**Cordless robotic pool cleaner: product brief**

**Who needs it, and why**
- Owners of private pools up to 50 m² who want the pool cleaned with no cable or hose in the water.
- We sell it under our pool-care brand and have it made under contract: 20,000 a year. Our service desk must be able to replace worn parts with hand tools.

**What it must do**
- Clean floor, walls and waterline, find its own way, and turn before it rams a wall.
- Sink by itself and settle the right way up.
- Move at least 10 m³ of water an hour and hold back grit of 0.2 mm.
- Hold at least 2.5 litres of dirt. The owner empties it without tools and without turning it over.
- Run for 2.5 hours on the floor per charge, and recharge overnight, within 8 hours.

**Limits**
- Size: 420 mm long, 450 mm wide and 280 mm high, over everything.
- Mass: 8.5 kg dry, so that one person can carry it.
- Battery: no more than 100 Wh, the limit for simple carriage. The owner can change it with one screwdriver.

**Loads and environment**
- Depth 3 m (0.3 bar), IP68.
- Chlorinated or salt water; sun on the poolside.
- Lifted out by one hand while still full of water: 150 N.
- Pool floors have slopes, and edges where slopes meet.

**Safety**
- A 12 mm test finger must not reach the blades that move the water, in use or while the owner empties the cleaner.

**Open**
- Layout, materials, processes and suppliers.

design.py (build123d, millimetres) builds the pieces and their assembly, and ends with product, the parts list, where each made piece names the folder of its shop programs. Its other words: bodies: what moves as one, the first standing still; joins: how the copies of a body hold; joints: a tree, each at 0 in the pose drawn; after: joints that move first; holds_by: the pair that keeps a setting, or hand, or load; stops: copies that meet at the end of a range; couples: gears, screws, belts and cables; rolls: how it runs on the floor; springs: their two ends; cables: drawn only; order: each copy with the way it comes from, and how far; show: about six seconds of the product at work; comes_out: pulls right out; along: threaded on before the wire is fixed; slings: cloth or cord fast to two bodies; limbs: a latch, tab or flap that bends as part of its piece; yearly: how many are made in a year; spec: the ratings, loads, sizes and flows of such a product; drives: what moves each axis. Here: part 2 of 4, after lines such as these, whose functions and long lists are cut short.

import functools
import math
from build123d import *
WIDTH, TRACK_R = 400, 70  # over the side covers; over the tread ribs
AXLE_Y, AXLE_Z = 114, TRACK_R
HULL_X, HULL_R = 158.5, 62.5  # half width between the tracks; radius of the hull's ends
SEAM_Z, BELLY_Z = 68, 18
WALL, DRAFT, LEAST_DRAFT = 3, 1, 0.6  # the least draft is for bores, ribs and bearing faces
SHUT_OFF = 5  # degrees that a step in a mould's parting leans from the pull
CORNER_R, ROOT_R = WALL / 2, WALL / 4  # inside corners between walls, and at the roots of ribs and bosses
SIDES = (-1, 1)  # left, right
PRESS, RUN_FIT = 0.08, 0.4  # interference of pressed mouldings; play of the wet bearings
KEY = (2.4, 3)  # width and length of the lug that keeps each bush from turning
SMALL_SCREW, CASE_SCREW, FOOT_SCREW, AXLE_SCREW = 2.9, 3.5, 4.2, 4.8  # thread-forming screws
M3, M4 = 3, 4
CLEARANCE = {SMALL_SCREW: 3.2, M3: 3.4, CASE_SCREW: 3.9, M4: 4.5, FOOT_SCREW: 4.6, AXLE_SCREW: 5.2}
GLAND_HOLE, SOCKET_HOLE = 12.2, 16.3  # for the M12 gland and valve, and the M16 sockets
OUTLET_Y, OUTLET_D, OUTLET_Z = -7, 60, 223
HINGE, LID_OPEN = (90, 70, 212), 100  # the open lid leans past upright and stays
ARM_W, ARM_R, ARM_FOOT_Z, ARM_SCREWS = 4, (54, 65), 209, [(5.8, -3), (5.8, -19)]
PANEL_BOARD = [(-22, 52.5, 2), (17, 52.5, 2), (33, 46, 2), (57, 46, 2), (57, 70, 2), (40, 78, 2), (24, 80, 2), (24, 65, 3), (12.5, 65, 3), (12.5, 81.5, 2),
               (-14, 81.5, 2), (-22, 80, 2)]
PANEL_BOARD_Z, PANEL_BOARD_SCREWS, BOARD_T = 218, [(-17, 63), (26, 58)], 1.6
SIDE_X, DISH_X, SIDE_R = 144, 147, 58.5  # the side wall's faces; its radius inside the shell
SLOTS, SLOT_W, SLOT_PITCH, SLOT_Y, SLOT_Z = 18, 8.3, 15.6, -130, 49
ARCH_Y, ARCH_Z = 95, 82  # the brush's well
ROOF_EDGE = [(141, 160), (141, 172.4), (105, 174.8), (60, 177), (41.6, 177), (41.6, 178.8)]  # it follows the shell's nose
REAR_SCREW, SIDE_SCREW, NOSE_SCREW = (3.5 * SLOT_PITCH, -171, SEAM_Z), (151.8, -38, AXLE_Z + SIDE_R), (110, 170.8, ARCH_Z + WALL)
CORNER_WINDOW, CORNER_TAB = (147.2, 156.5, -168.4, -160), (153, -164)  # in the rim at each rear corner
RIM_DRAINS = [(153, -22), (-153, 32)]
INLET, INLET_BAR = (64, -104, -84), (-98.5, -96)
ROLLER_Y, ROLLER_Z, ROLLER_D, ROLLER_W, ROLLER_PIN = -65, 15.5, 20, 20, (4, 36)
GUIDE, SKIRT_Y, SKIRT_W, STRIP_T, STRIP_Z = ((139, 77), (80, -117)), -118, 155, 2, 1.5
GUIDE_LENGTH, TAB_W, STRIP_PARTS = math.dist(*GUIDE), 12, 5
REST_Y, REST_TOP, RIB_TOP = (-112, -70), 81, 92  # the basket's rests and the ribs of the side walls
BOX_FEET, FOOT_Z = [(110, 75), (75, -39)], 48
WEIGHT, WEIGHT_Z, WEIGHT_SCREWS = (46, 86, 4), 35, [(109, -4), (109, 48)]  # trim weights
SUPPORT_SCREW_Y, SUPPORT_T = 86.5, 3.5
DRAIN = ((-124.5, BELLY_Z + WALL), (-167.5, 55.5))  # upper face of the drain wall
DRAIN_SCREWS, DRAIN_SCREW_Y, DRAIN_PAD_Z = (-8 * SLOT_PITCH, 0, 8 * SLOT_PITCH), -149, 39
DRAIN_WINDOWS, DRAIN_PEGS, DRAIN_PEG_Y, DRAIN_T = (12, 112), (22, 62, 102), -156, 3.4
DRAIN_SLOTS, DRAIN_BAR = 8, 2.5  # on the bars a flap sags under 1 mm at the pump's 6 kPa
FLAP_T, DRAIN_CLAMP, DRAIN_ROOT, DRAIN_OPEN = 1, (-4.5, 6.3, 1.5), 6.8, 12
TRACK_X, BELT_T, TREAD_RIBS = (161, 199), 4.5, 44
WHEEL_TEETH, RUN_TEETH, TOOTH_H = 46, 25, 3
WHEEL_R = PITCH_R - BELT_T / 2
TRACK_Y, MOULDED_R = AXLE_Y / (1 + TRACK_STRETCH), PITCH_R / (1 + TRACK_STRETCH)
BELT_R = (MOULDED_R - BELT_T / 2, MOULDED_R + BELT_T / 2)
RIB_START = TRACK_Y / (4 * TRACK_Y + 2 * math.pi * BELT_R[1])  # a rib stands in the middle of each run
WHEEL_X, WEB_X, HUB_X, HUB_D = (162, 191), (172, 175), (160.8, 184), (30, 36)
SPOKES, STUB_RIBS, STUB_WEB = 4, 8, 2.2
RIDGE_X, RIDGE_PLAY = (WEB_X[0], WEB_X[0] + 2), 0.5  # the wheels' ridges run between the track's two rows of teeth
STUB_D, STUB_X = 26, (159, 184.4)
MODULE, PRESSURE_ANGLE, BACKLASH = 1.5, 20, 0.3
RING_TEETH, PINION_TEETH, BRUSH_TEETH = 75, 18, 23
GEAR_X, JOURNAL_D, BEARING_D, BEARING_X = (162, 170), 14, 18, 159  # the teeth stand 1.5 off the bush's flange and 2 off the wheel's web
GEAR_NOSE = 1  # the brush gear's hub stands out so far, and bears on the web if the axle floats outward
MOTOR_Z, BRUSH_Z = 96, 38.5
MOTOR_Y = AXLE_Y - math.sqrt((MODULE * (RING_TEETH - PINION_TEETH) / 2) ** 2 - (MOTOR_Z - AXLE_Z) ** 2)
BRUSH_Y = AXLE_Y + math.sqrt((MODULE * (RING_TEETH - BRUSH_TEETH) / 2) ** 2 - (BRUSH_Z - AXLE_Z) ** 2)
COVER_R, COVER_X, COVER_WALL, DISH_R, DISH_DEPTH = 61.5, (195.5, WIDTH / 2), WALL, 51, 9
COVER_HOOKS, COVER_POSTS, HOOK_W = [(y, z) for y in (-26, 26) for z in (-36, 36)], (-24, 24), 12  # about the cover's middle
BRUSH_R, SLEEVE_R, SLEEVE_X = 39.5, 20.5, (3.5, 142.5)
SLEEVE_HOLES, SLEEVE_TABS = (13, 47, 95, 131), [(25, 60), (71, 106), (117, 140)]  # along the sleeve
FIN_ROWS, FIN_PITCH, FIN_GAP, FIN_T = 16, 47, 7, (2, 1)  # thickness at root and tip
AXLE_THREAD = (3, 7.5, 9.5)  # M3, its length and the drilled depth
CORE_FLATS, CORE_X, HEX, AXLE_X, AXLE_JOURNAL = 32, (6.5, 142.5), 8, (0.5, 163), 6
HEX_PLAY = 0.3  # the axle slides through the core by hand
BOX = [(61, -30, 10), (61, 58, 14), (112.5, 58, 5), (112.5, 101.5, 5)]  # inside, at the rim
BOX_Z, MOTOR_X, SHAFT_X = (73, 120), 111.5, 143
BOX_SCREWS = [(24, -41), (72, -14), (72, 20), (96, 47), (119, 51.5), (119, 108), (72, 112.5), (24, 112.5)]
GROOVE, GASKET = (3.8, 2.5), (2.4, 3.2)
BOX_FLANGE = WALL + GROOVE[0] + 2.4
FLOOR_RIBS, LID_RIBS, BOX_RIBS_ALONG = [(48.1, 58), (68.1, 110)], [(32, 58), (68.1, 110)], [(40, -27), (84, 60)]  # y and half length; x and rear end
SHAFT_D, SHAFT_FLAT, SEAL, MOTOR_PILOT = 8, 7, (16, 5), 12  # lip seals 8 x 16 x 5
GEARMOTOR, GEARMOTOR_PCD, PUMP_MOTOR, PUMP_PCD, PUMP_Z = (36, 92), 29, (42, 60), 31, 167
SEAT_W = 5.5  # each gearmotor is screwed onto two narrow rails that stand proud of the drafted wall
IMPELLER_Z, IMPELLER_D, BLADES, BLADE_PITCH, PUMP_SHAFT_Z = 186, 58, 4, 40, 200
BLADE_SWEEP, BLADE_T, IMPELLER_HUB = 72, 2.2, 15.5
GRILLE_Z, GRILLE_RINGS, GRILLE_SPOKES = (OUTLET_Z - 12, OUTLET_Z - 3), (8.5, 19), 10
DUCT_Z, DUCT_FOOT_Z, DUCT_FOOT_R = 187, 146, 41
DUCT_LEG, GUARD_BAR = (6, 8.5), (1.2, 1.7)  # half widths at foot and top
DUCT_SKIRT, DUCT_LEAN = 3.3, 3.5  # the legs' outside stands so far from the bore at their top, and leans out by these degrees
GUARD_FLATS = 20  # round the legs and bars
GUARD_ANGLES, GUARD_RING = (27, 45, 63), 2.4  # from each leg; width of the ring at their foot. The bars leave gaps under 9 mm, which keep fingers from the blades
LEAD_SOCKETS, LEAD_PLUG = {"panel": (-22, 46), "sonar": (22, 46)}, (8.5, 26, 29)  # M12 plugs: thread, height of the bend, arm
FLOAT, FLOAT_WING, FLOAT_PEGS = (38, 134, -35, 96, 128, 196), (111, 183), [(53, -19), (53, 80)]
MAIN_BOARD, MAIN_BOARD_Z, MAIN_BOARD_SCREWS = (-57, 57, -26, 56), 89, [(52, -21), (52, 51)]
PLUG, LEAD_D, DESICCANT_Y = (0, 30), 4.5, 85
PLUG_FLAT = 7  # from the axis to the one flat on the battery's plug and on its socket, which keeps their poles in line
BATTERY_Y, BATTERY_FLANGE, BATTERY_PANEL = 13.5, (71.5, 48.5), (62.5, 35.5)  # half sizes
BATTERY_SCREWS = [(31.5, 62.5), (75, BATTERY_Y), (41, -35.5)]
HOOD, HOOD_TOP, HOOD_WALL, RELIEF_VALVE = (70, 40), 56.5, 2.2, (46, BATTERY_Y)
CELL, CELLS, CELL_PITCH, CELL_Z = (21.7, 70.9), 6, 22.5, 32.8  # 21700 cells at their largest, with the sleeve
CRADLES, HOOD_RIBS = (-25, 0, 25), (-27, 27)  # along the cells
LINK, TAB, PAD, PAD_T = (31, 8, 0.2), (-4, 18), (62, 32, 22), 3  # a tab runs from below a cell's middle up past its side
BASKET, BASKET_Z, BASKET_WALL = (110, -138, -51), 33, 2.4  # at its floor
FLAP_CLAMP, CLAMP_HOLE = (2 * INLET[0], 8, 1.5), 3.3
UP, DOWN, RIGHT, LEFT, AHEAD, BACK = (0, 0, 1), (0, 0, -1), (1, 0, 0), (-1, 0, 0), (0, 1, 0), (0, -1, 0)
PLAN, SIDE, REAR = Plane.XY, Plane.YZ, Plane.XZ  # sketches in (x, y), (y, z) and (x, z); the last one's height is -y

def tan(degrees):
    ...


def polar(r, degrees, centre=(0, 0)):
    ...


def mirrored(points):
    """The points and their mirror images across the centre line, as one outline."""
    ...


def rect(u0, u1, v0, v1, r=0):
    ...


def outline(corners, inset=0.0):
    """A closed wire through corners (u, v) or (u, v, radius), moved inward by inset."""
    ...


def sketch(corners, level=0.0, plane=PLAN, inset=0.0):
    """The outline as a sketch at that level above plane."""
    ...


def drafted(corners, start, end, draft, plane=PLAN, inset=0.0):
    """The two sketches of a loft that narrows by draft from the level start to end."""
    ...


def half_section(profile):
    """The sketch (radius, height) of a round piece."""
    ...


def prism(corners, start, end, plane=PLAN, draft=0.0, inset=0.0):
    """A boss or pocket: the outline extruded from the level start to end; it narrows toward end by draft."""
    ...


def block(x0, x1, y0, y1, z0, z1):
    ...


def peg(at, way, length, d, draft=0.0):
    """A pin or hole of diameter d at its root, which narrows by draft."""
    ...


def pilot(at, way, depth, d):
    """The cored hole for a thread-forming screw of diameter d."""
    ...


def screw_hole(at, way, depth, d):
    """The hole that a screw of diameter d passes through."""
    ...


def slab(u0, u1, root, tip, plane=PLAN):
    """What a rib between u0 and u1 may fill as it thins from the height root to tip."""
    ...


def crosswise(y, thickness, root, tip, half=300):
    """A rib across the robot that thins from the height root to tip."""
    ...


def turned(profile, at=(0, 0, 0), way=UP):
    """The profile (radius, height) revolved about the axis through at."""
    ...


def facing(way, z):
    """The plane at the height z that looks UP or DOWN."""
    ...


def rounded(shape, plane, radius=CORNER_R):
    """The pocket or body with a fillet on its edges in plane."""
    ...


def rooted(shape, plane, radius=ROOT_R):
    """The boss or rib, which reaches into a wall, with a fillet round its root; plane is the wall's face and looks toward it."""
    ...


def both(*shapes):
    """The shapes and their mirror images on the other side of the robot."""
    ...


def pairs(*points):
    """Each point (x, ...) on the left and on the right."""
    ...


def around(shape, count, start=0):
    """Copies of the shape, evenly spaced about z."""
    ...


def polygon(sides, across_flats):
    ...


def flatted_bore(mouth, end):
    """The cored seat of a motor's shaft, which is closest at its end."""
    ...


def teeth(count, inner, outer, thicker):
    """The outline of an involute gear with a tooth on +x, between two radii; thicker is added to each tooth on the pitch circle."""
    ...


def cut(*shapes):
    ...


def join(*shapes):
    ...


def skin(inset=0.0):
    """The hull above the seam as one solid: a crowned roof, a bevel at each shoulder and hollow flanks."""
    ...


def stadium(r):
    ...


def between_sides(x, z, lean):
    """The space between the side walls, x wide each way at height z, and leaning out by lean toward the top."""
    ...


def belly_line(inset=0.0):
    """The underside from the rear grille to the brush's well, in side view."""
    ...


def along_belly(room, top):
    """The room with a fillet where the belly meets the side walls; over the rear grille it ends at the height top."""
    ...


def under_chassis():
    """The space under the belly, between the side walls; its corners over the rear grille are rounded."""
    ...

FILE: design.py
def chassis_room():
    corners = [(-173.3, 200), (-173.3, SEAM_Z), (-173.2, 64.5), (-169.7, 62.5), *belly_line(WALL)[1:], (220, 200)]
    return along_belly(prism(corners, -HULL_X, HULL_X, SIDE) & between_sides(SIDE_X, MOTOR_Z - 30, LEAST_DRAFT), 63)


def side_dish():
    """The hollow behind the wheels, open toward the right."""
    low, high = (rounded(prism(stadium(r - WALL + 0.2), HULL_X, DISH_X, SIDE, DRAFT), SIDE.offset(DISH_X)) for r in (HULL_R, SIDE_R))
    return high.fuse(low & block(0, 200, -200, 200, 0, SEAM_Z - WALL))


def dish_ribs():
    """Spokes that tie each stub axle to the rim of the right dish."""
    rib = lambda u0, u1: prism(rect(u0, u1, -1.1, 1.1), DISH_X - 1, HULL_X - 0.5, SIDE, LEAST_DRAFT)
    spokes = [Pos(0, s * AXLE_Y, AXLE_Z) * Rot(90 - 90 * s + 360 * k / STUB_RIBS, 0, 0) * rib(STUB_D / 2 - 1, 58 if 2 * k == STUB_RIBS else 80)
              for s in SIDES for k in range(STUB_RIBS)]
    return [*spokes, *(Pos(0, s * (AXLE_Y - 57), AXLE_Z) * Rot(90, 0, 0) * rib(-70, 70) for s in SIDES)]


def key_slot(r, seat, way):
    """The slot for a bush's key, from the level seat on."""
    w, length = KEY
    return prism(rect(0, r, -w / 2 - 0.2, w / 2 + 0.2), seat, seat + way * (length + 0.3), draft=LEAST_DRAFT)


def side_holes():
    """Bearing seats with their key slots, and hook windows, in the right wall."""
    seats = [peg((BEARING_X, y, z), LEFT, BEARING_X - SIDE_X + 1, BEARING_D, LEAST_DRAFT) for y, z in ((MOTOR_Y, MOTOR_Z), (BRUSH_Y, BRUSH_Z))]
    slots = [Plane((0, y, z), x_dir=DOWN, z_dir=RIGHT) * key_slot(BEARING_D / 2 + 4, BEARING_X, -1) for y, z in ((MOTOR_Y, MOTOR_Z), (BRUSH_Y, BRUSH_Z))]
    windows = [rect(y - HOOK_W / 2 - 0.4, y + HOOK_W / 2 + 0.4, AXLE_Z + z - 3.1 * (z > 0), AXLE_Z + z + 3.1 * (z < 0)) for y, z in COVER_HOOKS]
    return [*seats, *slots, *(prism(window, SIDE_X - 1, DISH_X + 1, SIDE) for window in windows)]


def flank_lip():
    """Closes the seam under the shell's right flank against the pump's suction."""
    band = prism(stadium(SIDE_R + 2.6), HULL_X - 3.2, HULL_X, SIDE).cut(prism(stadium(SIDE_R - 1), HULL_X - 4, HULL_X + 1, SIDE))
    return band & skin(WALL + 0.2) & between_sides(HULL_X + 1, SEAM_Z, 0).cut(between_sides(HULL_X - 3, SEAM_Z, LEAST_DRAFT))


def strip_places():
    """Where the guide strips and the skirt stand: x along the strip, y up, z through it; and their lengths."""
    (x0, y0), (x1, y1) = GUIDE
    guides = [Plane((s * (x0 + x1) / 2, (y0 + y1) / 2, 0), x_dir=(s * (x0 - x1), y0 - y1, 0), z_dir=(y0 - y1, s * (x1 - x0), 0)) for s in SIDES]
    return [*((p, GUIDE_LENGTH) for p in guides), (Plane((0, SKIRT_Y, 0), x_dir=RIGHT, z_dir=BACK), SKIRT_W)]


def strip_tabs(length):
    return [length * ((k + 0.5) / STRIP_PARTS - 0.5) for k in range(STRIP_PARTS)]


def battery_outline(start, end, grow=0.0):
    """The battery's flange with its six ears."""
    x, y = BATTERY_FLANGE
    ears = [peg((*p, start), UP, end - start, 12 + 2 * grow) for p in pairs(*BATTERY_SCREWS)]
    return prism(rect(-x, x, BATTERY_Y - y, BATTERY_Y + y, 10), start, end, inset=-grow).fuse(*ears)


def finger_scoops(grow=0.0):
    y = BATTERY_FLANGE[1]
    return [turned([(0, BELLY_Z), (15 + grow, BELLY_Z), (9 + grow, BELLY_Z + 5.5 + grow), (0, BELLY_Z + 5.5 + grow)], (0, BATTERY_Y + s * (y - 2), 0))
            for s in SIDES]


def belly_hollows():
    """All that is sunk into the chassis from below."""
    x, y, _ = REAR_SCREW
    slots = [prism(rect(c - SLOT_W / 2, c + SLOT_W / 2, -185, SLOT_Y, 1.5), 10, SLOT_Z, draft=LEAST_DRAFT)
             for c in ((k - (SLOTS - 1) / 2) * SLOT_PITCH for k in range(SLOTS))]
    slots = [s & prism([(-220, -10), (-220, 60), *belly_line(WALL + 0.5)[:4], (ARCH_Y, -10)], -HULL_X, HULL_X, SIDE) for s in slots]
    wells = [*both(prism(rect(x - 4.55, x + 4.55, y - 4.55, y + 4.55, 4.2), 20, SEAM_Z - WALL, draft=LEAST_DRAFT)),
             *(peg((*p, BELLY_Z), UP, FOOT_Z - WALL - BELLY_Z, 9.6, LEAST_DRAFT) for p in pairs(*BOX_FEET))]
    pocket = prism(rect(-ROLLER_W / 2 - 0.7, ROLLER_W / 2 + 0.7, ROLLER_Y - 11.5, ROLLER_Y + 11.5, 1), 10, ROLLER_Z + ROLLER_D / 2 + 1.5, draft=DRAFT)
    pocket = rounded(pocket, PLAN.offset(ROLLER_Z + ROLLER_D / 2 + 1.5), ROOT_R)
    return [*slots, *wells, pocket, battery_outline(BELLY_Z, BELLY_Z + WALL, 0.5), *finger_scoops()]


def corner_window():
    """The opening in the rim at the right rear corner; a tab stands in its rear outer corner."""
    (x0, x1, y0, y1), (u, v) = CORNER_WINDOW, CORNER_TAB
    return prism([(x0, y0, 3), (u, y0), (u, v), (x1, v), (x1, y1), (x0, y1, 3)], 20, 50, draft=LEAST_DRAFT)


def drain_z(y):
    (y0, z0), (y1, z1) = DRAIN
    return z0 + (y - y0) * (z1 - z0) / (y1 - y0)

def make_chassis():
    floor, half, (pin_d, pin_l) = BELLY_Z + WALL, INLET[0], ROLLER_PIN
    inlet = rect(-half, half, *INLET[1:], 3)
    on_dish, on_floor = SIDE.offset(DISH_X), PLAN.offset(floor)
    on_side = Plane((SIDE_X, 0, MOTOR_Z - 30), z_dir=(-1, 0, tan(LEAST_DRAFT)))
    with BuildPart() as chassis:
        extrude(sketch(stadium(HULL_R), -HULL_X, SIDE), 2 * HULL_X)
        split(bisect_by=PLAN.offset(SEAM_Z), keep=Keep.BOTTOM)
        extrude(sketch(stadium(SIDE_R), -HULL_X, SIDE), 2 * HULL_X)
        join(prism(mirrored(ROOF_EDGE), ARCH_Z, ARCH_Z + WALL))
        cut(under_chassis(), chassis_room(), *both(side_dish().cut(*dish_ribs())))
        join(*both(flank_lip()))
        # outside of each wall: stub axles, bearing tubes and posts for the side cover
        for y in (-AXLE_Y, AXLE_Y):
            r, (neck, end) = STUB_D / 2, STUB_X
            tube = [(r - 3, DISH_X - 1), (r + 1.4, DISH_X - 1), (r + 1.2, neck), (r, neck), (r - (end - neck) * tan(LEAST_DRAFT), end - 0.6),
                    (r - 0.8, end), (r - 2.55, end)]
            boss = peg((DISH_X - 1, y, AXLE_Z), RIGHT, end - DISH_X + 1, 10.4, LEAST_DRAFT)
            web = prism(rect(y - STUB_WEB / 2, y + STUB_WEB / 2, AXLE_Z - r + 1.6, AXLE_Z + r - 1.6), DISH_X - 1, end, SIDE, LEAST_DRAFT)  # keys the retainer
            join(*both(rooted(turned(tube, (0, y, AXLE_Z), RIGHT), on_dish, CORNER_R),
                       boss.fuse(web).cut(pilot((end, y, AXLE_Z), LEFT, end - DISH_X - 1.5, AXLE_SCREW))))
        join(*both(*(rooted(peg((DISH_X - 1, y, z), RIGHT, BEARING_X - DISH_X + 1, BEARING_D + 5.6, DRAFT), on_dish)
                     for y, z in ((MOTOR_Y, MOTOR_Z), (BRUSH_Y, BRUSH_Z)))))
        top = COVER_X[1] - COVER_WALL
        post = [(5, DISH_X - 1), (8.4, DISH_X - 1), (7.8, top), (5.6, top)]
        join(*both(*(rooted(turned(post, (0, 0, AXLE_Z + z), RIGHT), on_dish, CORNER_R) for z in COVER_POSTS)))
        # inside: rebate for the battery, bosses, the inlet's collar and rests for the basket
        join(battery_outline(floor - 1, floor + WALL, 2.8), *(s & block(-50, 50, -80, 90, floor - 1, 40) for s in finger_scoops(2.8)))
        join(*(peg((*p, floor), UP, 7, 10, DRAFT) for p in pairs(*BATTERY_SCREWS)),
             *(rooted(peg((*p, FOOT_Z), DOWN, FOOT_Z - floor + 1, 14.4, -LEAST_DRAFT), on_floor, CORNER_R) for p in pairs(*BOX_FEET)))
        join(rooted(peg((0, SUPPORT_SCREW_Y, floor - 1), UP, 12, 7.6, DRAFT), on_floor),
             rooted(prism(inlet, floor - 1, BASKET_Z + 10, draft=DRAFT, inset=-2.4), on_floor))
        hump = rect(-ROLLER_W / 2 - 3, ROLLER_W / 2 + 3, ROLLER_Y - 14, ROLLER_Y + 14, 3)
        join(rooted(prism(hump, floor - 1, ROLLER_Z + ROLLER_D / 2 + 4, draft=DRAFT), on_floor))
        rest = [(92, floor - 1), (93, BASKET_Z), (BASKET[0] + 0.4, BASKET_Z), (BASKET[0] + 1.2, 75), (BASKET[0] + 4, REST_TOP), (BASKET[0] + 7, REST_TOP),
                (BASKET[0] + 18, floor - 1)]
        rib = lambda start: prism([(start, floor - 1), (start + 0.4, WEIGHT_Z), (135, WEIGHT_Z), (140, RIB_TOP), (SIDE_X + 1.5, RIB_TOP),
                                   (SIDE_X + 1.5, floor - 1)], -150, 150, REAR)
        ribs = [*((prism(rest, -150, 150, REAR).fuse(rib(120)), y) for y in REST_Y), *((rib(86), y) for _, y in WEIGHT_SCREWS)]
        for face in (on_floor, on_side):
            join(*both(*(rooted(side & crosswise(y, 2.8, floor - 1, RIB_TOP), face) for side, y in ribs)))
        join(*(rooted(peg((*p, WEIGHT_Z), DOWN, WEIGHT_Z - floor + 1, 8.4, -LEAST_DRAFT), on_floor) for p in pairs(*WEIGHT_SCREWS)))
        inside = prism([(-175, SEAM_Z), *belly_line(WALL / 2)[:4], (ARCH_Y, SEAM_Z)], -SIDE_X, SIDE_X, SIDE)
        join(*(p & inside for p in [*both(peg(REAR_SCREW, DOWN, 48, 12.6, -LEAST_DRAFT)),
                                    *(peg((x, DRAIN_SCREW_Y, DRAIN_PAD_Z), DOWN, 22, 6.4, -DRAFT) for x in DRAIN_SCREWS)]))
        # under the belly: ramp round the inlet, the roller's fork and the ribs behind the strips
        ramp = prism([(-50, BELLY_Z + 1), (-50, BELLY_Z - 0.2), (-108, BELLY_Z - 1), (-109, BELLY_Z + 1)], -80, 80, SIDE)
        join(ramp & prism(mirrored([(68, -110), (74, -49)]), 10, 25))
        ears = prism([(ROLLER_Y - 4.4, BELLY_Z), (ROLLER_Y - 3.6, ROLLER_Z - 3.2), (ROLLER_Y + 3.6, ROLLER_Z - 3.2), (ROLLER_Y + 4.4, BELLY_Z)],
                     ROLLER_W / 2 + 0.4, pin_l / 2 + 1, SIDE)
        join(*both(ears, prism([(ROLLER_Y - 13, BELLY_Z), (ROLLER_Y - 5, 11), (ROLLER_Y + 5, 11), (ROLLER_Y + 13, BELLY_Z)], pin_l / 2 + 0.3,
                               pin_l / 2 + 2.7, SIDE)))
        for (place, length), side in zip(strip_places(), (-1, 1, 1)):
            join(place * prism([(BELLY_Z + 1, side * 1.1), (BELLY_Z - 5, side * 1.2), (BELLY_Z - 5, side * 3), (BELLY_Z + 1, side * 3.2)], 2 - length / 2,
                               length / 2 - 2, SIDE))
            cut(*(place * block(u - TAB_W / 2 - 0.1, u + TAB_W / 2 + 0.1, BELLY_Z - 0.5, floor + 1, -1.1, 1.1) for u in strip_tabs(length)))
        cut(*belly_hollows(), *both(*side_holes()))
        cut(peg((-pin_l / 2 - 0.3, ROLLER_Y, ROLLER_Z), RIGHT, pin_l + 0.6, pin_d + 0.1),
            block(-pin_l / 2 - 0.3, pin_l / 2 + 0.3, ROLLER_Y - 1.8, ROLLER_Y + 1.8, 10, ROLLER_Z))
        cut(prism(inlet, 10, BASKET_Z + 10, draft=LEAST_DRAFT),
            prism(rect(-HOOD[0], HOOD[0], BATTERY_Y - HOOD[1], BATTERY_Y + HOOD[1], 5), floor - 1, floor + 12, inset=-0.5))
        join(block(-half - 1, half + 1, *INLET_BAR, BELLY_Z + 1, BELLY_Z + 4))  # bar across the inlet
        # screw holes
        cut(*(screw_hole(p, DOWN, WALL + 1, CASE_SCREW) for p in pairs(REAR_SCREW, SIDE_SCREW, NOSE_SCREW)),
            *(screw_hole((*p, FOOT_Z), DOWN, WALL + 1, FOOT_SCREW) for p in pairs(*BOX_FEET)))
        cut(*(peg((*p, floor), UP, 12, 5) for p in pairs(*BATTERY_SCREWS)), pilot((0, SUPPORT_SCREW_Y, BELLY_Z), UP, 15, CASE_SCREW))
        cut(*(pilot((x, DRAIN_SCREW_Y, DRAIN_PAD_Z), DOWN, 10, SMALL_SCREW) for x in DRAIN_SCREWS),
            *(pilot((*p, WEIGHT_Z), DOWN, WEIGHT_Z - floor, FOOT_SCREW) for p in pairs(*WEIGHT_SCREWS)))
        cut(*(peg((*p[:2], 0), UP, 55, 9.6, LEAST_DRAFT) for p in pairs(SIDE_SCREW)), *both(corner_window()))
        cut(*(peg((*p, AXLE_Z - HULL_R - 1), UP, WALL + 2, 3.5) for p in RIM_DRAINS))
    return chassis.part


def drain_slab(over, under):
    """What lies between two levels parallel to the drain wall's upper face."""
    return prism([(-100, drain_z(-100) + over), (-200, drain_z(-200) + over), (-200, drain_z(-200) - under), (-100, drain_z(-100) - under)],
                 -150, 150, SIDE)


def drain_seats():
    return [peg((x, DRAIN_SCREW_Y, DRAIN_PAD_Z + 2.2), UP, 12, 6.6, -DRAFT) for x in DRAIN_SCREWS]


def make_drain_wall():
    (y0, z0), (y1, _) = DRAIN
    x0, x1 = DRAIN_WINDOWS
    pitch = (x1 - x0) / DRAIN_SLOTS
    with BuildPart() as wall:
        plan = [(0.8 - SIDE_X, y1, 3), (SIDE_X - 0.8, y1, 3), (SIDE_X - 0.8, y0 - 1), (0.8 - SIDE_X, y0 - 1)]
        rear = rect(0.8 - SIDE_X, SIDE_X - 0.8, z0 + 0.2, 70, CORNER_R)
        add(drain_slab(0, DRAIN_T) & prism(plan, z0, 70) & prism(rear, 100, 200, REAR))  # its corners clear the chassis's fillets
        for x in DRAIN_SCREWS:
            join(peg((x, DRAIN_SCREW_Y, DRAIN_PAD_Z), UP, 10, 10.5, -DRAFT) & drain_slab(-1, 10),
                 peg((x, DRAIN_SCREW_Y, DRAIN_PAD_Z + 2.2), DOWN, 12, 10.4, -DRAFT) & drain_slab(10, 1))
        cut(*drain_seats(), *(peg((x, DRAIN_SCREW_Y, DRAIN_PAD_Z), DOWN, 12, 6.9, -DRAFT) for x in DRAIN_SCREWS),
            *(screw_hole((x, DRAIN_SCREW_Y, 30), UP, 20, SMALL_SCREW) for x in DRAIN_SCREWS))
        cut(*both(peg((*REAR_SCREW[:2], 30), UP, 40, 13.8),
                  *(prism(rect(u + DRAIN_BAR / 2, u + pitch - DRAIN_BAR / 2, -151, -137, 2), 20, 60) for u in (x0 + k * pitch for k in range(DRAIN_SLOTS)))))
        join(*both(*(peg((x, DRAIN_PEG_Y, drain_z(DRAIN_PEG_Y) - 1.5), DOWN, DRAIN_T + 4, 3.3, LEAST_DRAFT) for x in DRAIN_PEGS)))
    return wall.part


def drain_flap_outline():
    half = (DRAIN_WINDOWS[1] - DRAIN_WINDOWS[0]) / 2 + 2
    return rect(-half, half, -5.2, 27, 2)


def drain_slots(w, start, end):
    """Slots for the pegs, which pass through flap and clamp at a slant."""
    return [rect(u - w / 2, u + w / 2, start, end, 1.5) for u in (x - sum(DRAIN_WINDOWS) / 2 for x in DRAIN_PEGS)]


def drain_flap_slots():
    return drain_slots(3, -2, 2.8)


def drain_clamp_slots():
    return drain_slots(CLAMP_HOLE, -1.4, 4.2)


def drain_clamp_outline():
    half = (DRAIN_WINDOWS[1] - DRAIN_WINDOWS[0]) / 2
    return rect(-half, half, *DRAIN_CLAMP[:2], 2)


def make_drain_flap():
    with BuildPart() as flap:
        extrude(sketch(drain_flap_outline()), FLAP_T)
        extrude([sketch(slot) for slot in drain_flap_slots()], FLAP_T, mode=Mode.SUBTRACT)
    return flap.part


def make_drain_clamp():
    """Welded to the pegs over the root of a drain flap."""
    with BuildPart() as clamp:
        extrude(sketch(drain_clamp_outline()), DRAIN_CLAMP[2])
        extrude([sketch(slot) for slot in drain_clamp_slots()], DRAIN_CLAMP[2], mode=Mode.SUBTRACT)
    return clamp.part


def weight_holes():
    (_, y0), (_, y1) = WEIGHT_SCREWS
    return [(0, s * (y1 - y0) / 2) for s in SIDES]


def make_trim_weight():
    """With the floats it keeps the flooded robot upright; it displaces about 6.5 litres and sinks with about 5 N."""
    w, length, t = WEIGHT
    with BuildPart() as weight:
        with BuildSketch():
            RectangleRounded(w, length, 4)
        extrude(amount=t)
        with Locations(*weight_holes()):
            Hole(2.5)
    return weight.part


def strip(length):
    """A rubber blade in five parts, with barbed tabs that snap through the belly."""
    top, w = BELLY_Z + WALL + 0.1, TAB_W / 2
    with BuildPart() as blade:
        extrude(sketch(rect(-length / 2, length / 2, STRIP_Z, BELLY_Z), -STRIP_T / 2), STRIP_T)
        for u in strip_tabs(length):
            join(Pos(u, 0) * prism(mirrored([(w, BELLY_Z - 1), (w, top), (w + 0.8, top), (w + 0.8, top + 0.6), (w - 1.5, top + 4)]), -STRIP_T / 2,
                                   STRIP_T / 2))
        cut(*(block(u - 0.5, u + 0.5, 0, BELLY_Z - 2.5, -2, 2) for u in (length * (k / STRIP_PARTS - 0.5) for k in range(1, STRIP_PARTS))))
    return blade.part


def make_guide_strip():
    return strip(GUIDE_LENGTH)


def make_skirt():
    return strip(SKIRT_W)


def make_roller():
    r, w, bore = ROLLER_D / 2, ROLLER_W / 2, ROLLER_PIN[0] / 2 + 0.15
    half = [(bore + 0.12, w), (bore + 1.9, w), (bore + 2.1, 1.2), (r - 2.2, 1.2), (r - 2, w), (r - 0.5, w, 0.8)]
    with BuildPart() as roller:
        revolve(half_section([*half, (r, 0), *((u, -v, *c) for u, v, *c in half[::-1]), (bore, 0)]))
    return roller.part


# ---------------------------------------------------------------- tracks, wheels, gears and brush
# These are drawn about z, with z the distance from the robot's centre plane.
def on_track(fraction, radius):
    """The place at that fraction of the way round the track, measured at radius: x along it, y outward."""
    run, bend = 2 * TRACK_Y, math.pi * radius
    half, s = divmod(fraction * 2 * (run + bend), run + bend)
    place = Pos(TRACK_Y - s, 0) if s < run else Pos(-TRACK_Y, 0) * Rot(0, 0, math.degrees((s - run) / radius))
    return Rot(0, 0, 180 * half) * place


def track_loop(r, half=TRACK_Y):
    return rect(-half - r, half + r, -r, r, r)


def cog_places(inboard):
    """Where the teeth of a row stand; the inboard ones stand between the outboard ones, so that the loop leaves its mould."""
    count = WHEEL_TEETH + 2 * RUN_TEETH
    return [on_track((k + inboard / 2) / count, MOULDED_R) for k in range(count)]


def make_track():
    """TPU of 80 Shore A, at its free length: it lies in the wheels' rims by as much as they stretch it."""
    (x0, x1), (inner, outer) = TRACK_X, BELT_R
    cog = mirrored([(1.2, inner - TOOTH_H), (2.1, inner + 0.3)])
    inboard, outboard = prism(cog, x0 + 0.5, RIDGE_X[0] - RIDGE_PLAY), prism(cog, RIDGE_X[1] + RIDGE_PLAY, COVER_X[0] - 1.2)
    ends = prism([(outer - 1.6, x0 + 0.5), (TRACK_R, x0 + 3.5), (TRACK_R, x1 - 6), (outer - 1.6, x1 - 0.8)], -5, 5, SIDE)
    rib = prism(mirrored([(3.8, outer - 2), (1.5, TRACK_R)]), x0, x1) & ends
    with BuildPart() as track:
        extrude(sketch(track_loop(outer), x0 + 2), x1 - x0 - 7)
        join(prism(track_loop(outer), x0 + 2, x0, draft=20), prism(track_loop(outer), x1 - 5, x1, draft=16))  # bevelled edges
        extrude(sketch(track_loop(inner), x0), x1 - x0, mode=Mode.SUBTRACT)
        join(*(place * inboard for place in cog_places(True)), *(place * outboard for place in cog_places(False)))
        join(*(on_track(k / TREAD_RIBS + RIB_START, outer) * rib for k in range(TREAD_RIBS)))
    return track.part


def wheel():
    """A ribbed wheel whose toothed rim runs in the track; a ridge round it keeps the track in line."""
    (x0, x1), (w0, w1), (_, h1), (_, hub) = WHEEL_X, WEB_X, HUB_X, HUB_D
    tip = WHEEL_R
    root, step = tip - TOOTH_H - 0.3, 360 / WHEEL_TEETH
    rim = lambda start: [polar(r, start + k * step + a) for k in range(WHEEL_TEETH) for r, a in ((tip, -2.4), (root, -1.65), (root, 1.65), (tip, 2.4))]
    rib = prism(mirrored([(1, w1 - 1), (0.8, h1 - 2)]), hub / 2 - 1, root - 1, SIDE)
    with BuildPart() as body:
        loft(drafted(rim(90 + step / 2), w0, x0, LEAST_DRAFT), ruled=True)
        loft(drafted(rim(90), w0, x1, LEAST_DRAFT), ruled=True)
        join(peg((0, 0, RIDGE_X[0]), UP, RIDGE_X[1] - RIDGE_X[0], 2 * tip - 0.8, DRAFT))
        dish = peg((0, 0, x1), DOWN, x1 - w1, 2 * (root - 2.4), LEAST_DRAFT).cut(peg((0, 0, w0), UP, h1 - w0, hub, DRAFT))
        cut(rounded(dish, PLAN.offset(w1)))
        join(*around(rib, SPOKES, 37), *around(rib, SPOKES, 53))
    return body.part


def inner_hub():
    """The hub on the hull's side of the web, with a fillet at its root."""
    return rooted(peg((0, 0, WEB_X[0]), DOWN, WEB_X[0] - HUB_X[0], HUB_D[1], DRAFT), facing(DOWN, WEB_X[0]), CORNER_R)


def wheel_bore():
    return [peg((0, 0, HUB_X[0]), UP, HUB_X[1] - HUB_X[0], HUB_D[0], LEAST_DRAFT), key_slot(HUB_D[1] / 2 + 1, HUB_X[0], 1)]


def make_drive_wheel():
    """Its web is closed, so that no edge passes the ends of the gears."""
    pitch, mouth = MODULE * RING_TEETH / 2, (WEB_X[0] - WHEEL_X[0]) * tan(LEAST_DRAFT)
    gaps = lambda x, wider: Pos(0, 0, x) * Rot(0, 0, 90) * teeth(RING_TEETH, pitch - 0.85 * MODULE + wider, pitch + 1.25 * MODULE + wider,
                                                                BACKLASH / 2 + 2 * wider).outer_wire()
    ring = Solid.make_loft([gaps(WHEEL_X[0], mouth), gaps(WEB_X[0], 0)], ruled=True)
    with BuildPart() as drive:
        add(wheel())
        cut(ring)
        join(inner_hub())
        cut(*wheel_bore())
    return drive.part


def make_idler():
    window = prism([polar(25, -20) + (3,), polar(55, -29) + (7,), polar(55, 29) + (7,), polar(25, 20) + (3,)], WEB_X[0] - 1, WEB_X[1] + 1)
    with BuildPart() as idler:
        add(wheel())
        hollow = peg((0, 0, WHEEL_X[0]), UP, WEB_X[0] - WHEEL_X[0], 2 * (WHEEL_R - TOOTH_H - 3), DRAFT)
        cut(rounded(hollow, PLAN.offset(WEB_X[0])))
        join(inner_hub())
        cut(*wheel_bore(), *around(window, SPOKES))
    return idler.part


def bush(bore, outside, flange, seat, end):
    """A plain bush, shut in between its neighbours and keyed; its flange bears on the level seat."""
    way = math.copysign(1, end - seat)
    r, back = outside / 2 + PRESS / 2, seat - 1.5 * way
    less = abs(end - seat) * tan(LEAST_DRAFT)
    with BuildPart() as part:
        revolve(half_section([(bore / 2 + 0.4, back), (flange / 2, back), (flange / 2, seat), (r, seat), (r - less, end - 0.6 * way),
                              (r - less - 0.4, end), (bore / 2 - less, end), (bore / 2, back + 0.4 * way)]))
        extrude(sketch(rect(r - 0.5, flange / 2 - 0.2, -KEY[0] / 2, KEY[0] / 2), seat), KEY[1] * way)
    return part.part


def make_wheel_bush():
    return bush(STUB_D + RUN_FIT, HUB_D[0], HUB_D[1] - 1, *HUB_X)


def make_gear_bush():
    return bush(JOURNAL_D + RUN_FIT, BEARING_D, BEARING_D + 4, BEARING_X, CORE_X[1] + 0.3)


def make_retainer():
    end, r = STUB_X[1], STUB_D / 2 - 2.75
    with BuildPart() as retainer:
        revolve(half_section([(2.6, end), (r - 2, end), (r - 2, end - 2.5), (r - 0.4, end - 2.5), (r, end), (HUB_D[1] / 2 - 0.5, end),
                              (HUB_D[1] / 2 - 0.5, end + 2.5, 1), (2.6, end + 2.5)]))
        extrude(sketch(rect(-STUB_WEB / 2 + 0.1, STUB_WEB / 2 - 0.1, -r - 1, r + 1), end), -3, mode=Mode.SUBTRACT)  # for the stub axle's web
    return retainer.part


def gear_blank(count, start):
    """A solid spur gear on a journal that reaches in to start."""
    pitch, (x0, x1) = MODULE * count / 2, GEAR_X
    face = Pos(0, 0, x0) * teeth(count, pitch - 1.25 * MODULE, pitch + MODULE, -BACKLASH / 2)
    tip = JOURNAL_D / 2 - (x0 - start) * tan(LEAST_DRAFT)
    journal = turned([(0, start), (tip - 0.5, start), (tip, start + 0.5), (JOURNAL_D / 2, x0), (0, x0)])
    return Solid.extrude(face, (0, 0, x1 - x0)).fuse(journal)


def make_pinion():
    x0, x1 = GEAR_X
    with BuildPart() as pinion:
        add(gear_blank(PINION_TEETH, SHAFT_X - 13))
        cut(flatted_bore(SHAFT_X - 13, SHAFT_X), screw_hole((0, 0, SHAFT_X), UP, 3, M3))
        cut(peg((0, 0, x1), DOWN, x1 - SHAFT_X - 3, 8.6, DRAFT), peg((0, 0, x1), DOWN, x1 - x0 - 2.8, 17.6, DRAFT))
    return pinion.part


def make_brush_gear():
    x0, x1 = GEAR_X
    with BuildPart() as gear:
        add(gear_blank(BRUSH_TEETH, CORE_X[1] + 0.5))
        cut(peg((0, 0, x1), DOWN, x1 - x0 - 2.8, 25, DRAFT))
        join(peg((0, 0, x0), UP, x1 - x0 + GEAR_NOSE, 12.4, DRAFT))
        cut(peg((0, 0, AXLE_X[1] + 2.5), UP, 10, 7.4, -DRAFT))
        cut(prism(polygon(6, HEX + 0.04), AXLE_X[1], CORE_X[1], draft=-LEAST_DRAFT), screw_hole((0, 0, x0), UP, 8, M3))
    return gear.part


def make_brush_axle():
    x0, x1 = AXLE_X
    d, thread, drilled = AXLE_THREAD
    r = AXLE_JOURNAL / 2
    with BuildPart() as axle:
        with BuildSketch(PLAN.offset(x0)):
            RegularPolygon(HEX / 2, 6, major_radius=False)
        extrude(amount=x1 - x0)
        revolve(half_section([(0, x0), (r - 0.5, x0), (r, x0 + 0.5), (r, CORE_X[0]), (HEX / 2 - 0.2, CORE_X[0]), (5, CORE_X[0] + 1.2), (5, x1 - 1.2),
                              (HEX / 2 - 0.2, x1), (0, x1)]), mode=Mode.INTERSECT)
        cut(turned([(0, x1), (d / 2, x1), (d / 2, x1 - thread), (1.25, x1 - thread), (1.25, x1 - drilled), (0, x1 - drilled - 1.25 / tan(70))]))
    return axle.part


def core_section():
    """Outline and holes of the brush's core: a twelve-sided tube with three spokes round a hexagon."""
    outside, inside = polygon(12, CORE_FLATS), polygon(12, CORE_FLATS - 5)
    hub = polygon(6, HEX + 7)
    cell = [(hub[0][0] - 0.5, 0.9), (inside[0][0] - 0.2, 0.9), *inside[1:4], polar(inside[0][0] - 0.2, 116.4), polar(hub[0][0] - 0.45, 113.7), hub[1]]
    cells = [[tuple(Vector(p).rotate(Axis.Z, 120 * k))[:2] for p in cell] for k in range(3)]
    return outside, [polygon(6, HEX + HEX_PLAY), *cells]


def make_brush_core():
    outside, holes = core_section()
    with BuildPart() as core:
        with BuildSketch(PLAN.offset(CORE_X[0])):
            add(sketch(outside))
            add([sketch(hole) for hole in holes], mode=Mode.SUBTRACT)
        extrude(amount=CORE_X[1] - CORE_X[0])
    return core.part


def sleeve_bore():
    return prism(polygon(12, CORE_FLATS - 0.3), *SLEEVE_X)


def sleeve_holes(hand):
    """A row of holes between the first two rows of fins."""
    return [peg((CORE_FLATS / 2 - 3, hand * 3.9, x), RIGHT, 10, 2.5) for x in SLEEVE_HOLES]


def brush_sleeve(hand):
    """Rows of fins whose gaps wind round the sleeve, so that both halves sweep toward the middle.
    In 50 Shore A a row of both halves folds on the floor under about 2 N, so the tracks keep their load."""
    (x0, x1), (root, tip) = SLEEVE_X, FIN_T
    taper = prism([(SLEEVE_R - 1, -root / 2), (BRUSH_R, -tip / 2, 0.4), (BRUSH_R, tip / 2, 0.4), (SLEEVE_R - 1, root / 2)], x0, x1)
    with BuildPart() as sleeve:
        with BuildSketch(PLAN.offset(CORE_X[0])):
            Circle(SLEEVE_R)
        extrude(amount=x1 - CORE_X[0])
        fins = []
        for row in range(FIN_ROWS):
            for k in range(-1, 4):
                start = x0 + FIN_PITCH * (k + row / FIN_ROWS)
                a, b = max(start, x0), min(start + FIN_PITCH - FIN_GAP, x1)
                if b - a > 5:
                    fin = prism([(SLEEVE_R - 1, a), (BRUSH_R, a + 0.8), (BRUSH_R, b - 0.8), (SLEEVE_R - 1, b)], -2, 2, REAR) & taper
                    fins.append(fin.rotate(Axis.Z, hand * 360 * row / FIN_ROWS))
        join(*fins)
        cut(sleeve_bore(), *sleeve_holes(hand))
        cut(*(block(SLEEVE_R - 0.8, SLEEVE_R + 0.5, -2.2, 2.2, *tab).rotate(Axis.Z, hand * 540 / FIN_ROWS) for tab in SLEEVE_TABS))
    return sleeve.part


def make_left_sleeve():
    return brush_sleeve(-1)


def make_right_sleeve():
    return brush_sleeve(1)


def support_hole():
    return screw_hole((0, SUPPORT_SCREW_Y, BELLY_Z + 1), DOWN, 5, CASE_SCREW)


def make_brush_support():
    y, z, low = BRUSH_Y, BRUSH_Z, BELLY_Z - WALL
    plate = [(ARCH_Y - 3, low), (ARCH_Y + 8, low, 10), (y + 17, z - 17, 16), (y + 18, z + 10, 16), (y + 8, ARCH_Z), (y, ARCH_Z), (y - 12, z + 18, 20),
             (ARCH_Y + 0.4, z - 8), (ARCH_Y + 0.2, BELLY_Z), (ARCH_Y - 3, BELLY_Z)]
    with BuildPart() as support:
        extrude(sketch(plate, -SUPPORT_T / 2, SIDE), SUPPORT_T)
        join(*both(prism(rect(SUPPORT_SCREW_Y - 5.5, ARCH_Y, low, BELLY_Z), 0, 6, SIDE), peg((0, y, z), RIGHT, CORE_X[0] - 0.4, AXLE_JOURNAL + 6, DRAFT)))
        cut(peg((-10, y, z), RIGHT, 20, AXLE_JOURNAL + 0.3), support_hole())
    return support.part


def star_pockets(inset=0.0):
    """The four scoops that leave a star standing in each dish of the side cover."""
    face = COVER_X[1]
    dish = turned([(0, face + 1), (DISH_R + inset, face + 1), (DISH_R + inset, face - 0.4 - inset), (14, face - DISH_DEPTH + 2.6 - inset),
                   (0, face - DISH_DEPTH + 2.6 - inset)])
    star = [p for k in range(4) for p in (polar(19.5, 90 * k) + (6,), polar(64, 90 * k + 39), polar(64, 90 * k + 51))]
    return [Pos(s * AXLE_Y, 0) * pocket for s in SIDES
            for pocket in dish.cut(prism(star, face - 9.5, face + 1.5, draft=22, inset=0.9 * inset - 0.5)).solids()]


def cover_hook(y, z):
    """A ribbed arm whose barb catches behind the chassis wall; its ramp lets go at about 30 N when the cover is levered off."""
    s, catch = math.copysign(1, z), SIDE_X + (AXLE_Z + z - MOTOR_Z + 30) * tan(LEAST_DRAFT) - 0.15
    top = COVER_X[1] - 1
    side = [(z - s * 2.7, top), (z - s * 2.1, catch - 4), (z - s * 1.2, catch - 4), (z + s * 0.7, catch - 0.9), (z + s * 0.7, catch - 0.4),
            (z - s * 0.1, catch + 0.05), (z + s * 1.1, top)]
    width = [(y - HOOK_W / 2, catch - 4), (y + HOOK_W / 2, catch - 4), (y + HOOK_W / 2 + 0.6, top), (y - HOOK_W / 2 - 0.6, top)]
    rib = prism([(z - s * 1.5, top), (0, top), (0, top - 16), (z - s * 6, HULL_X + 6), (z - s * 1.5, HULL_X - 4)], y - 2, y + 2,
                SIDE) & slab(y - 1.2, y + 1.2, top, SIDE_X)
    return (prism(side, y - HOOK_W, y + HOOK_W, SIDE) & prism(width, -70, 70, REAR)).fuse(rib)


def cover_outline(inset=0.0):
    return track_loop(COVER_R - inset, AXLE_Y)


def make_side_cover():
    rim, face = COVER_X
    with BuildPart() as cover:
        extrude(sketch(cover_outline(), rim), face - 2.5 - rim)
        loft(drafted(cover_outline(), face - 2.5, face, 52), ruled=True)
        cut(prism(cover_outline(COVER_WALL), rim, face - COVER_WALL, draft=35))
        join(*(p & block(-200, 200, -70, 70, 150, face - 1) for p in star_pockets(COVER_WALL)))
        cut(*star_pockets(), block(-17, 17, COVER_R - 2, 70, rim, face))  # the notch takes a screwdriver
        join(*(rooted(cover_hook(y, z), facing(DOWN, face - COVER_WALL)) for y, z in COVER_HOOKS))
        join(*(prism(r, face - 1, face - 13, draft=LEAST_DRAFT)
               for r in (rect(-46, 46, -1, 1), *(rect(u - 1, u + 1, -56, 56) for u in (-12, 12)))))
        join(*(turned([(3.4, face - 1), (5.45, face - 1), (5.3, face - 9.4), (4.8, face - 10), (3.6, face - 10)], (0, z, 0))
               for z in COVER_POSTS))
    return cover.part


# ---------------------------------------------------------------- motor box and pump
def box_ring(start, end, inner, outer, draft=0.0):
    """A band round the box, from inner to outer beyond the inside of its rim."""
    return prism(mirrored(BOX), start, end, draft=draft, inset=-outer).cut(prism(mirrored(BOX), start, end, inset=-inner))


def bolt_circle(d):
    return [polar(d / 2, 45 + 90 * k) for k in range(4)]


def seal_seat(start):
    """The bore for a motor's pilot and two lip seals, from the motor's face outward."""
    d, w = SEAL
    end = start + 4.5 + 2 * w + 1
    return [(0, start - 1), (MOTOR_PILOT / 2 + 0.05, start - 1), (MOTOR_PILOT / 2 + 0.12, start + 4.5), (d / 2 - 0.14, start + 4.5),
            (d / 2 - 0.03, end - 0.7), (d / 2 + 0.4, end), (0, end)]


def motor_holes():
    """Holes for the right gearmotor."""
    return [turned(seal_seat(MOTOR_X), (0, MOTOR_Y, MOTOR_Z), RIGHT),
            *(peg((MOTOR_X - 1, MOTOR_Y + u, MOTOR_Z + v), RIGHT, 6, 3.3) for u, v in bolt_circle(GEARMOTOR_PCD))]


def plug_hole(z, way):
    """The D hole for the battery's plug or socket; its flat lies ahead."""
    return peg((*PLUG, z), way, WALL, SOCKET_HOLE) & Pos(*PLUG, z) * block(-10, 10, -10, PLUG_FLAT + 0.1, -WALL, WALL)


def box_room():
    return rounded(prism(mirrored(BOX), BOX_Z[1], BOX_Z[0] + WALL, draft=DRAFT), PLAN.offset(BOX_Z[0] + WALL))


def box_top_holes():
    """The gasket's groove and the holes that open upward."""
    top, (w, depth) = BOX_Z[1], GROOVE
    return [box_ring(top - depth, top, WALL, WALL + w), *(pilot((*p, top), DOWN, 13, CASE_SCREW) for p in pairs(*BOX_SCREWS)),
            *both(peg((*BOX_FEET[1], top), DOWN, 46, 6, LEAST_DRAFT))]

def box_ribs(crossing, root, tip):
    """The grid that stiffens the box's floor and its lid against 3 m of water."""
    cells = [*(rect(-x, x, y - 1.1, y + 1.1) for y, x in crossing), *(rect(x - 1.1, x + 1.1, y, 100) for x, y in pairs(*BOX_RIBS_ALONG))]
    return [prism(r, root, tip, draft=LEAST_DRAFT) for r in cells]


def make_motor_box():
    low, top = BOX_Z
    (x0, y0), (x1, y1) = BOX_FEET
    pad = rect(MOTOR_X + 1.5, MOTOR_X + 4.2, low + 1, top - 4)
    reach = bolt_circle(GEARMOTOR_PCD)[0][0]
    rail = rect(MOTOR_X, MOTOR_X + 2, low + 1, MOTOR_Z + reach + SEAT_W / 2)  # without draft, square to the seals' bore
    with BuildPart() as box:
        loft(drafted(mirrored(BOX), top, low, DRAFT, inset=-WALL), ruled=True)
        join(prism(mirrored(BOX), top, top - 5, draft=DRAFT, inset=-BOX_FLANGE))
        fillet(box.faces().filter_by_position(Axis.Z, top - 5.1, top - 4.9)[0].inner_wires()[0].edges(), CORNER_R)
        join(*(peg((*p, top), DOWN, 13, 7.8, DRAFT) for p in pairs(*BOX_SCREWS)))
        foot = rooted(peg((x0, y0, FOOT_Z), UP, low - FOOT_Z + 1, 8.4, -LEAST_DRAFT), facing(DOWN, low))
        join(*both(foot, peg((x1, y1, FOOT_Z), UP, top - FOOT_Z, 8.4, -LEAST_DRAFT)))
        web = [(x1 - 3, y1 + 0.6), (x1 - 1.6, y1 + 2.8), (59, -25), (57.6, -27.2)]
        join(*both(prism(web, top, low, draft=LEAST_DRAFT)))
        join(*box_ribs(FLOOR_RIBS, low + 1, low - 8))
        cut(box_room())
        join(*both(prism(pad, -MOTOR_Y - 17, 17 - MOTOR_Y, REAR) & crosswise(MOTOR_Y, 34, top - 4, low),
                   *(prism(rail, -150, 0, REAR) & crosswise(MOTOR_Y + s * reach, SEAT_W + 0.7, low, top) for s in SIDES),
                   rooted(peg((MOTOR_X + 1, MOTOR_Y, MOTOR_Z), RIGHT, 14.5, SEAL[0] + 6, DRAFT), SIDE.offset(MOTOR_X + 4.2), 0.6)))
        join(*(peg((*p, MAIN_BOARD_Z), DOWN, MAIN_BOARD_Z - low - 1, 6, -DRAFT) for p in pairs(*MAIN_BOARD_SCREWS)))
        cut(*box_top_holes(), *both(*motor_holes()), plug_hole(low, UP))
        cut(block(-130, 130, BOX_SCREWS[-1][1] + 3.78, 130, low, top))  # a flat for the gate
        cut(*(pilot((*p, FOOT_Z), UP, low - FOOT_Z - 1.5, FOOT_SCREW) for p in pairs(*BOX_FEET)),
            *(pilot((*p, MAIN_BOARD_Z), DOWN, 13, SMALL_SCREW) for p in pairs(*MAIN_BOARD_SCREWS)))
    return box.part


def make_box_gasket():
    (w, h), seat = GASKET, BOX_Z[1] - GROOVE[1]
    with BuildPart() as gasket:
        with BuildSketch(PLAN.offset(seat)):
            add(sketch(mirrored(BOX), inset=-WALL - (GROOVE[0] + w) / 2))
            add(sketch(mirrored(BOX), inset=-WALL - (GROOVE[0] - w) / 2), mode=Mode.SUBTRACT)
        extrude(amount=h)
    return gasket.part


def duct_feet():
    return [polar(DUCT_FOOT_R, 45 + 90 * k, (0, OUTLET_Y)) for k in range(4)]


def tower_room():
    return rounded(peg((0, OUTLET_Y, PUMP_Z), DOWN, PUMP_Z - BOX_Z[1] + 4, PUMP_MOTOR[0] + 1, -DRAFT), PLAN.offset(PUMP_Z))


def make_box_lid():
    low = BOX_Z[1]
    top, centre, on_top = low + WALL, (0, OUTLET_Y, 0), PLAN.offset(low + WALL)
    with BuildPart() as lid:
        with BuildSketch(PLAN.offset(low)):
            add(sketch(mirrored(BOX), inset=-BOX_FLANGE))
            with Locations(*pairs(*BOX_SCREWS)):
                Circle(4.5)
        extrude(amount=WALL)
        join(box_ring(low - 2.5, low, -2, -0.3).cut(block(-18, 18, -40, 0, 100, 130)))  # tongue
        tower = peg((0, OUTLET_Y, PUMP_Z + WALL), DOWN, PUMP_Z - low + 1, PUMP_MOTOR[0] + 1 + 2 * WALL, -DRAFT)
        join(rooted(rounded(tower, PLAN.offset(PUMP_Z + WALL), CORNER_R + WALL), on_top, CORNER_R),
             rooted(peg((0, OUTLET_Y, PUMP_Z + 1), UP, 14.5, SEAL[0] + 6, DRAFT), PLAN.offset(PUMP_Z + WALL), CORNER_R))
        join(*(rooted(peg((*p, DUCT_FOOT_Z), DOWN, DUCT_FOOT_Z - low - 1, 7, -LEAST_DRAFT), on_top) for p in duct_feet()))
        web = prism(rect(PUMP_MOTOR[0] / 2 + 2, DUCT_FOOT_R - 2.4, -1.2, 1.2), top - 1, DUCT_FOOT_Z - 6, draft=LEAST_DRAFT)
        join(*(Pos(centre) * rib for rib in around(rooted(web, on_top), 4, 45)))
        post = [(3.6, top - 1), (7.4, top - 1), (7.3, FLOAT[4]), (6, FLOAT[4]), (5.6, FLOAT[4] + 32), (5, FLOAT[4] + 33), (4, FLOAT[4] + 33)]
        join(*(rooted(turned(post, (*p, 0)), on_top) for p in pairs(*FLOAT_PEGS)))
        join(*box_ribs(LID_RIBS, top - 1, FLOAT[4]))
        cut(tower_room(), turned(seal_seat(PUMP_Z), centre), *(peg((u, OUTLET_Y + v, PUMP_Z), UP, WALL, 3.3) for u, v in bolt_circle(PUMP_PCD)))
        cut(*(screw_hole((*p, low), UP, WALL, CASE_SCREW) for p in pairs(*BOX_SCREWS)),
            *(peg((*p, low), UP, WALL, SOCKET_HOLE) for p in LEAD_SOCKETS.values()))
        cut(*(pilot((*p, DUCT_FOOT_Z), DOWN, DUCT_FOOT_Z - top, CASE_SCREW) for p in duct_feet()))
    return lid.part


def on_blade(angle):
    """The place on a blade's middle surface, so many degrees from its leading edge."""
    return Pos(0, 0, IMPELLER_Z + 3 + BLADE_PITCH * angle / 360) * Rot(0, 0, angle)


def blade(corners):
    """A slice of a screw of the impeller's pitch, with the section (radius, height over its middle surface)."""
    return Solid.make_loft([on_blade(k * BLADE_SWEEP / 6) * (REAR * outline(corners)) for k in range(7)])


def under_blades():
    """The room under each blade, whose rim and ends lean out toward the foot."""
    inner, outer, depth = IMPELLER_HUB / 2 - 1.5, IMPELLER_D / 2 + 3, 18
    room = blade([(inner, -depth), (outer + depth * tan(SHUT_OFF), -depth), (outer, 0), (inner, 0)])
    ends = [on_blade(angle) * prism(rect(inner, outer - 0.1, *span), 0, -depth, draft=-SHUT_OFF) for angle, span in ((0, (0, 0.3)), (BLADE_SWEEP, (-0.3, 0)))]
    return around(room.fuse(*ends), BLADES)


def make_impeller():
    """At 2,500 rpm it takes 0.06 N m and moves 12 m3 an hour; at 2,800 rpm, for walls, 0.075 N m and 14. Its two seals add 0.02 N m.
    Seven tenths of the flow come through the inlet, the rest through the seams of the hull."""
    r, top = IMPELLER_HUB / 2, PUMP_SHAFT_Z + 3
    with BuildPart() as impeller:
        revolve(half_section([(0, IMPELLER_Z), (r, IMPELLER_Z), (r - 0.3, top, 2), (0, top)]))
        # under each blade the hub's draft runs the other way
        cut(*(room.cut(peg((0, 0, IMPELLER_Z), UP, top - IMPELLER_Z, IMPELLER_HUB - 0.9, -DRAFT)) for room in under_blades()))
        join(*around(blade(rect(r - 2, IMPELLER_D / 2, -BLADE_T / 2, BLADE_T / 2)), BLADES))
        cut(flatted_bore(IMPELLER_Z, PUMP_SHAFT_Z), screw_hole((0, 0, PUMP_SHAFT_Z), UP, 3, M3))
    return impeller.part


def duct_legs(start):
    """What the four legs and the guard's bars may fill, from the radius start outward."""
    leg = lambda foot, top: prism(mirrored([(foot, DUCT_FOOT_Z), (top, DUCT_Z + 1)]), start, 60, SIDE)
    return [*around(leg(*DUCT_LEG), 4, 45), *(bar for angle in GUARD_ANGLES for bar in around(leg(*GUARD_BAR), 4, 45 + angle))]


def skirt_r(z):
    """How far the bars' outside stands from the axis."""
    return OUTLET_D / 2 + DUCT_SKIRT + (DUCT_Z - z) * tan(DUCT_LEAN)


def skirt_outline(z):
    """The outside of legs and bars in plan: each bar has a flat back."""
    return [polar(skirt_r(z) / math.cos(math.pi / GUARD_FLATS), 360 * (k + 0.5) / GUARD_FLATS) for k in range(GUARD_FLATS)]


def make_duct():
    """The impeller's shroud on four legs, with a guard of bars between them; the outlet grille is its top."""
    r, (low, high), foot = OUTLET_D / 2, GRILLE_Z, (DUCT_FOOT_Z, DUCT_FOOT_Z + WALL)
    spoke = prism(rect(GRILLE_RINGS[0], r + 1, -0.85, 0.85), low, high, draft=DRAFT)
    wide, narrow = skirt_r(DUCT_FOOT_Z), skirt_r(DUCT_Z)
    hollow = turned([(0, DUCT_FOOT_Z), (wide - 2.6, DUCT_FOOT_Z), (narrow - 2.4, DUCT_Z), (0, DUCT_Z)])
    skirt = prism(skirt_outline(DUCT_FOOT_Z), DUCT_FOOT_Z, DUCT_Z, draft=DUCT_LEAN).cut(hollow)
    ring = peg((0, 0, DUCT_FOOT_Z), UP, WALL, 2 * (skirt_r(foot[1]) + GUARD_RING)).cut(prism(skirt_outline(foot[1]), *foot))
    with BuildPart() as duct:
        revolve(half_section([(narrow - 2.4, DUCT_Z), (narrow - 0.1, DUCT_Z), (r + 2.8, DUCT_Z + 4), (r + 2.3, OUTLET_Z), (r, OUTLET_Z), (r - 0.2, low),
                              (r + 0.2, DUCT_Z + 3)]))
        join(*(turned([(c - 0.85, low), (c + 0.85, low), (c + 0.7, high), (c - 0.7, high)]) for c in GRILLE_RINGS), *around(spoke, GRILLE_SPOKES, 90))
        join(*(skirt & leg for leg in duct_legs(r)), *around(prism(rect(r + 4, DUCT_FOOT_R + 4.5, -5, 5, 1), *foot), 4, 45))
        join(ring)
        cut(*around(screw_hole((DUCT_FOOT_R, 0, DUCT_FOOT_Z), UP, WALL, CASE_SCREW), 4, 45))
    return duct.part


def make_float():
    """Fills the shoulder of the hull; the lid's hinge arm swings through its channel."""
    x0, x1, y0, y1, z0, z1 = FLOAT
    (x, a), (_, b) = FLOAT_PEGS
    arm, floor = HINGE[0], HINGE[2] - ARM_R[1] - 3
    section = [(x0, z0), (x1, z0), (x1 - 0.2, z0 + 4), (*FLOAT_WING, 4), (arm + 4.8, FLOAT_WING[1], 3), (arm + 3.8, floor, 2), (arm - 3.8, floor, 2),
               (arm - 5, z1, 4), (x0 + 1.8, z1, 4)]
    with BuildPart() as foam:
        extrude(sketch([(u - x, z - z0, *r) for u, z, *r in section], (y0 - y1) / 2, REAR), y1 - y0)
        loft(drafted(rect(x0 - x - 10, x1 - x + 10, (y0 - y1) / 2, (y1 - y0) / 2), 0, z1 - z0 + 1, 1.5), ruled=True, mode=Mode.INTERSECT)
        cut(*(peg((0, s * (b - a) / 2, 0), UP, 36, 11.4, 0.7) for s in SIDES))
    return foam.part


def make_main_board():
    with BuildPart() as board:
        extrude(sketch(rect(*MAIN_BOARD, 3)), BOARD_T)
        with Locations(*pairs(*MAIN_BOARD_SCREWS)):
            Hole(CLEARANCE[SMALL_SCREW] / 2)
    return board.part


def make_panel_board():
    with BuildPart() as board:
        extrude(sketch(PANEL_BOARD), BOARD_T)
        with Locations(*PANEL_BOARD_SCREWS):
            Hole(CLEARANCE[SMALL_SCREW] / 2)
    return board.part


# ---------------------------------------------------------------- battery
def hood_outline():
    return rect(-HOOD[0], HOOD[0], BATTERY_Y - HOOD[1], BATTERY_Y + HOOD[1], 5)


def cell_places():
    return [(k - (CELLS - 1) / 2) * CELL_PITCH for k in range(CELLS)]


def make_battery_base():
    top, (x, y) = BELLY_Z + WALL, BATTERY_PANEL
    panel = rect(-x, x, BATTERY_Y - y, BATTERY_Y + y, 3)
    with BuildPart() as base:
        loft(drafted(panel, BELLY_Z, BELLY_Z - 1.5, 30), ruled=True)
        join(battery_outline(BELLY_Z, top))
        cut(prism(panel, top, top - 1.5, draft=30, inset=2), prism(panel, BELLY_Z - 1.5, BELLY_Z - 1.1, inset=9))
        # a tongue for the hood, and three cradles that keep the cells apart
        tongue = prism(hood_outline(), top, top + 5, draft=DRAFT, inset=HOOD_WALL + 0.3)
        join(tongue.cut(prism(hood_outline(), top, top + 5, draft=-DRAFT, inset=HOOD[1] - CELL[1] / 2 - 0.3)))
        join(*(prism(rect(3 - HOOD[0], HOOD[0] - 3, BATTERY_Y + v - 1, BATTERY_Y + v + 1), top - 2, CELL_Z - 3, draft=DRAFT) for v in CRADLES))
        cut(*(peg((u, BATTERY_Y - 30, CELL_Z), AHEAD, 60, CELL[0]) for u in cell_places()),
            *(screw_hole((*p, BELLY_Z), UP, WALL, M4) for p in pairs(*BATTERY_SCREWS)))
    return base.part


def make_battery_hood():
    low, pad = BELLY_Z + WALL, CELL_Z + CELL[0] / 2 + PAD_T - 1.1
    with BuildPart() as hood:
        loft(drafted(hood_outline(), low, HOOD_TOP, 0.6), ruled=True)
        fillet(hood.faces().sort_by(Axis.Z)[-1].edges(), 1.5 * HOOD_WALL)
        room = prism(hood_outline(), low, HOOD_TOP - HOOD_WALL, draft=LEAST_DRAFT, inset=HOOD_WALL)
        cut(rounded(room, PLAN.offset(HOOD_TOP - HOOD_WALL), HOOD_WALL / 2))
        join(*both(*(prism(rect(14, HOOD[0] - 1.5, BATTERY_Y + v - 0.8, BATTERY_Y + v + 0.8), HOOD_TOP - 1, pad, draft=DRAFT) for v in HOOD_RIBS)))
        cut(plug_hole(HOOD_TOP, DOWN), peg((*RELIEF_VALVE, HOOD_TOP), DOWN, WALL, GLAND_HOLE))
    return hood.part


def make_cell_pad():
    with BuildPart() as pad:
        extrude(sketch(rect(-PAD[0], PAD[0], -PAD[1], PAD[1], 3)), PAD_T)
        with Locations((PLUG[0], PLUG[1] - BATTERY_Y)):
            Hole(PAD[2] / 2)
    return pad.part
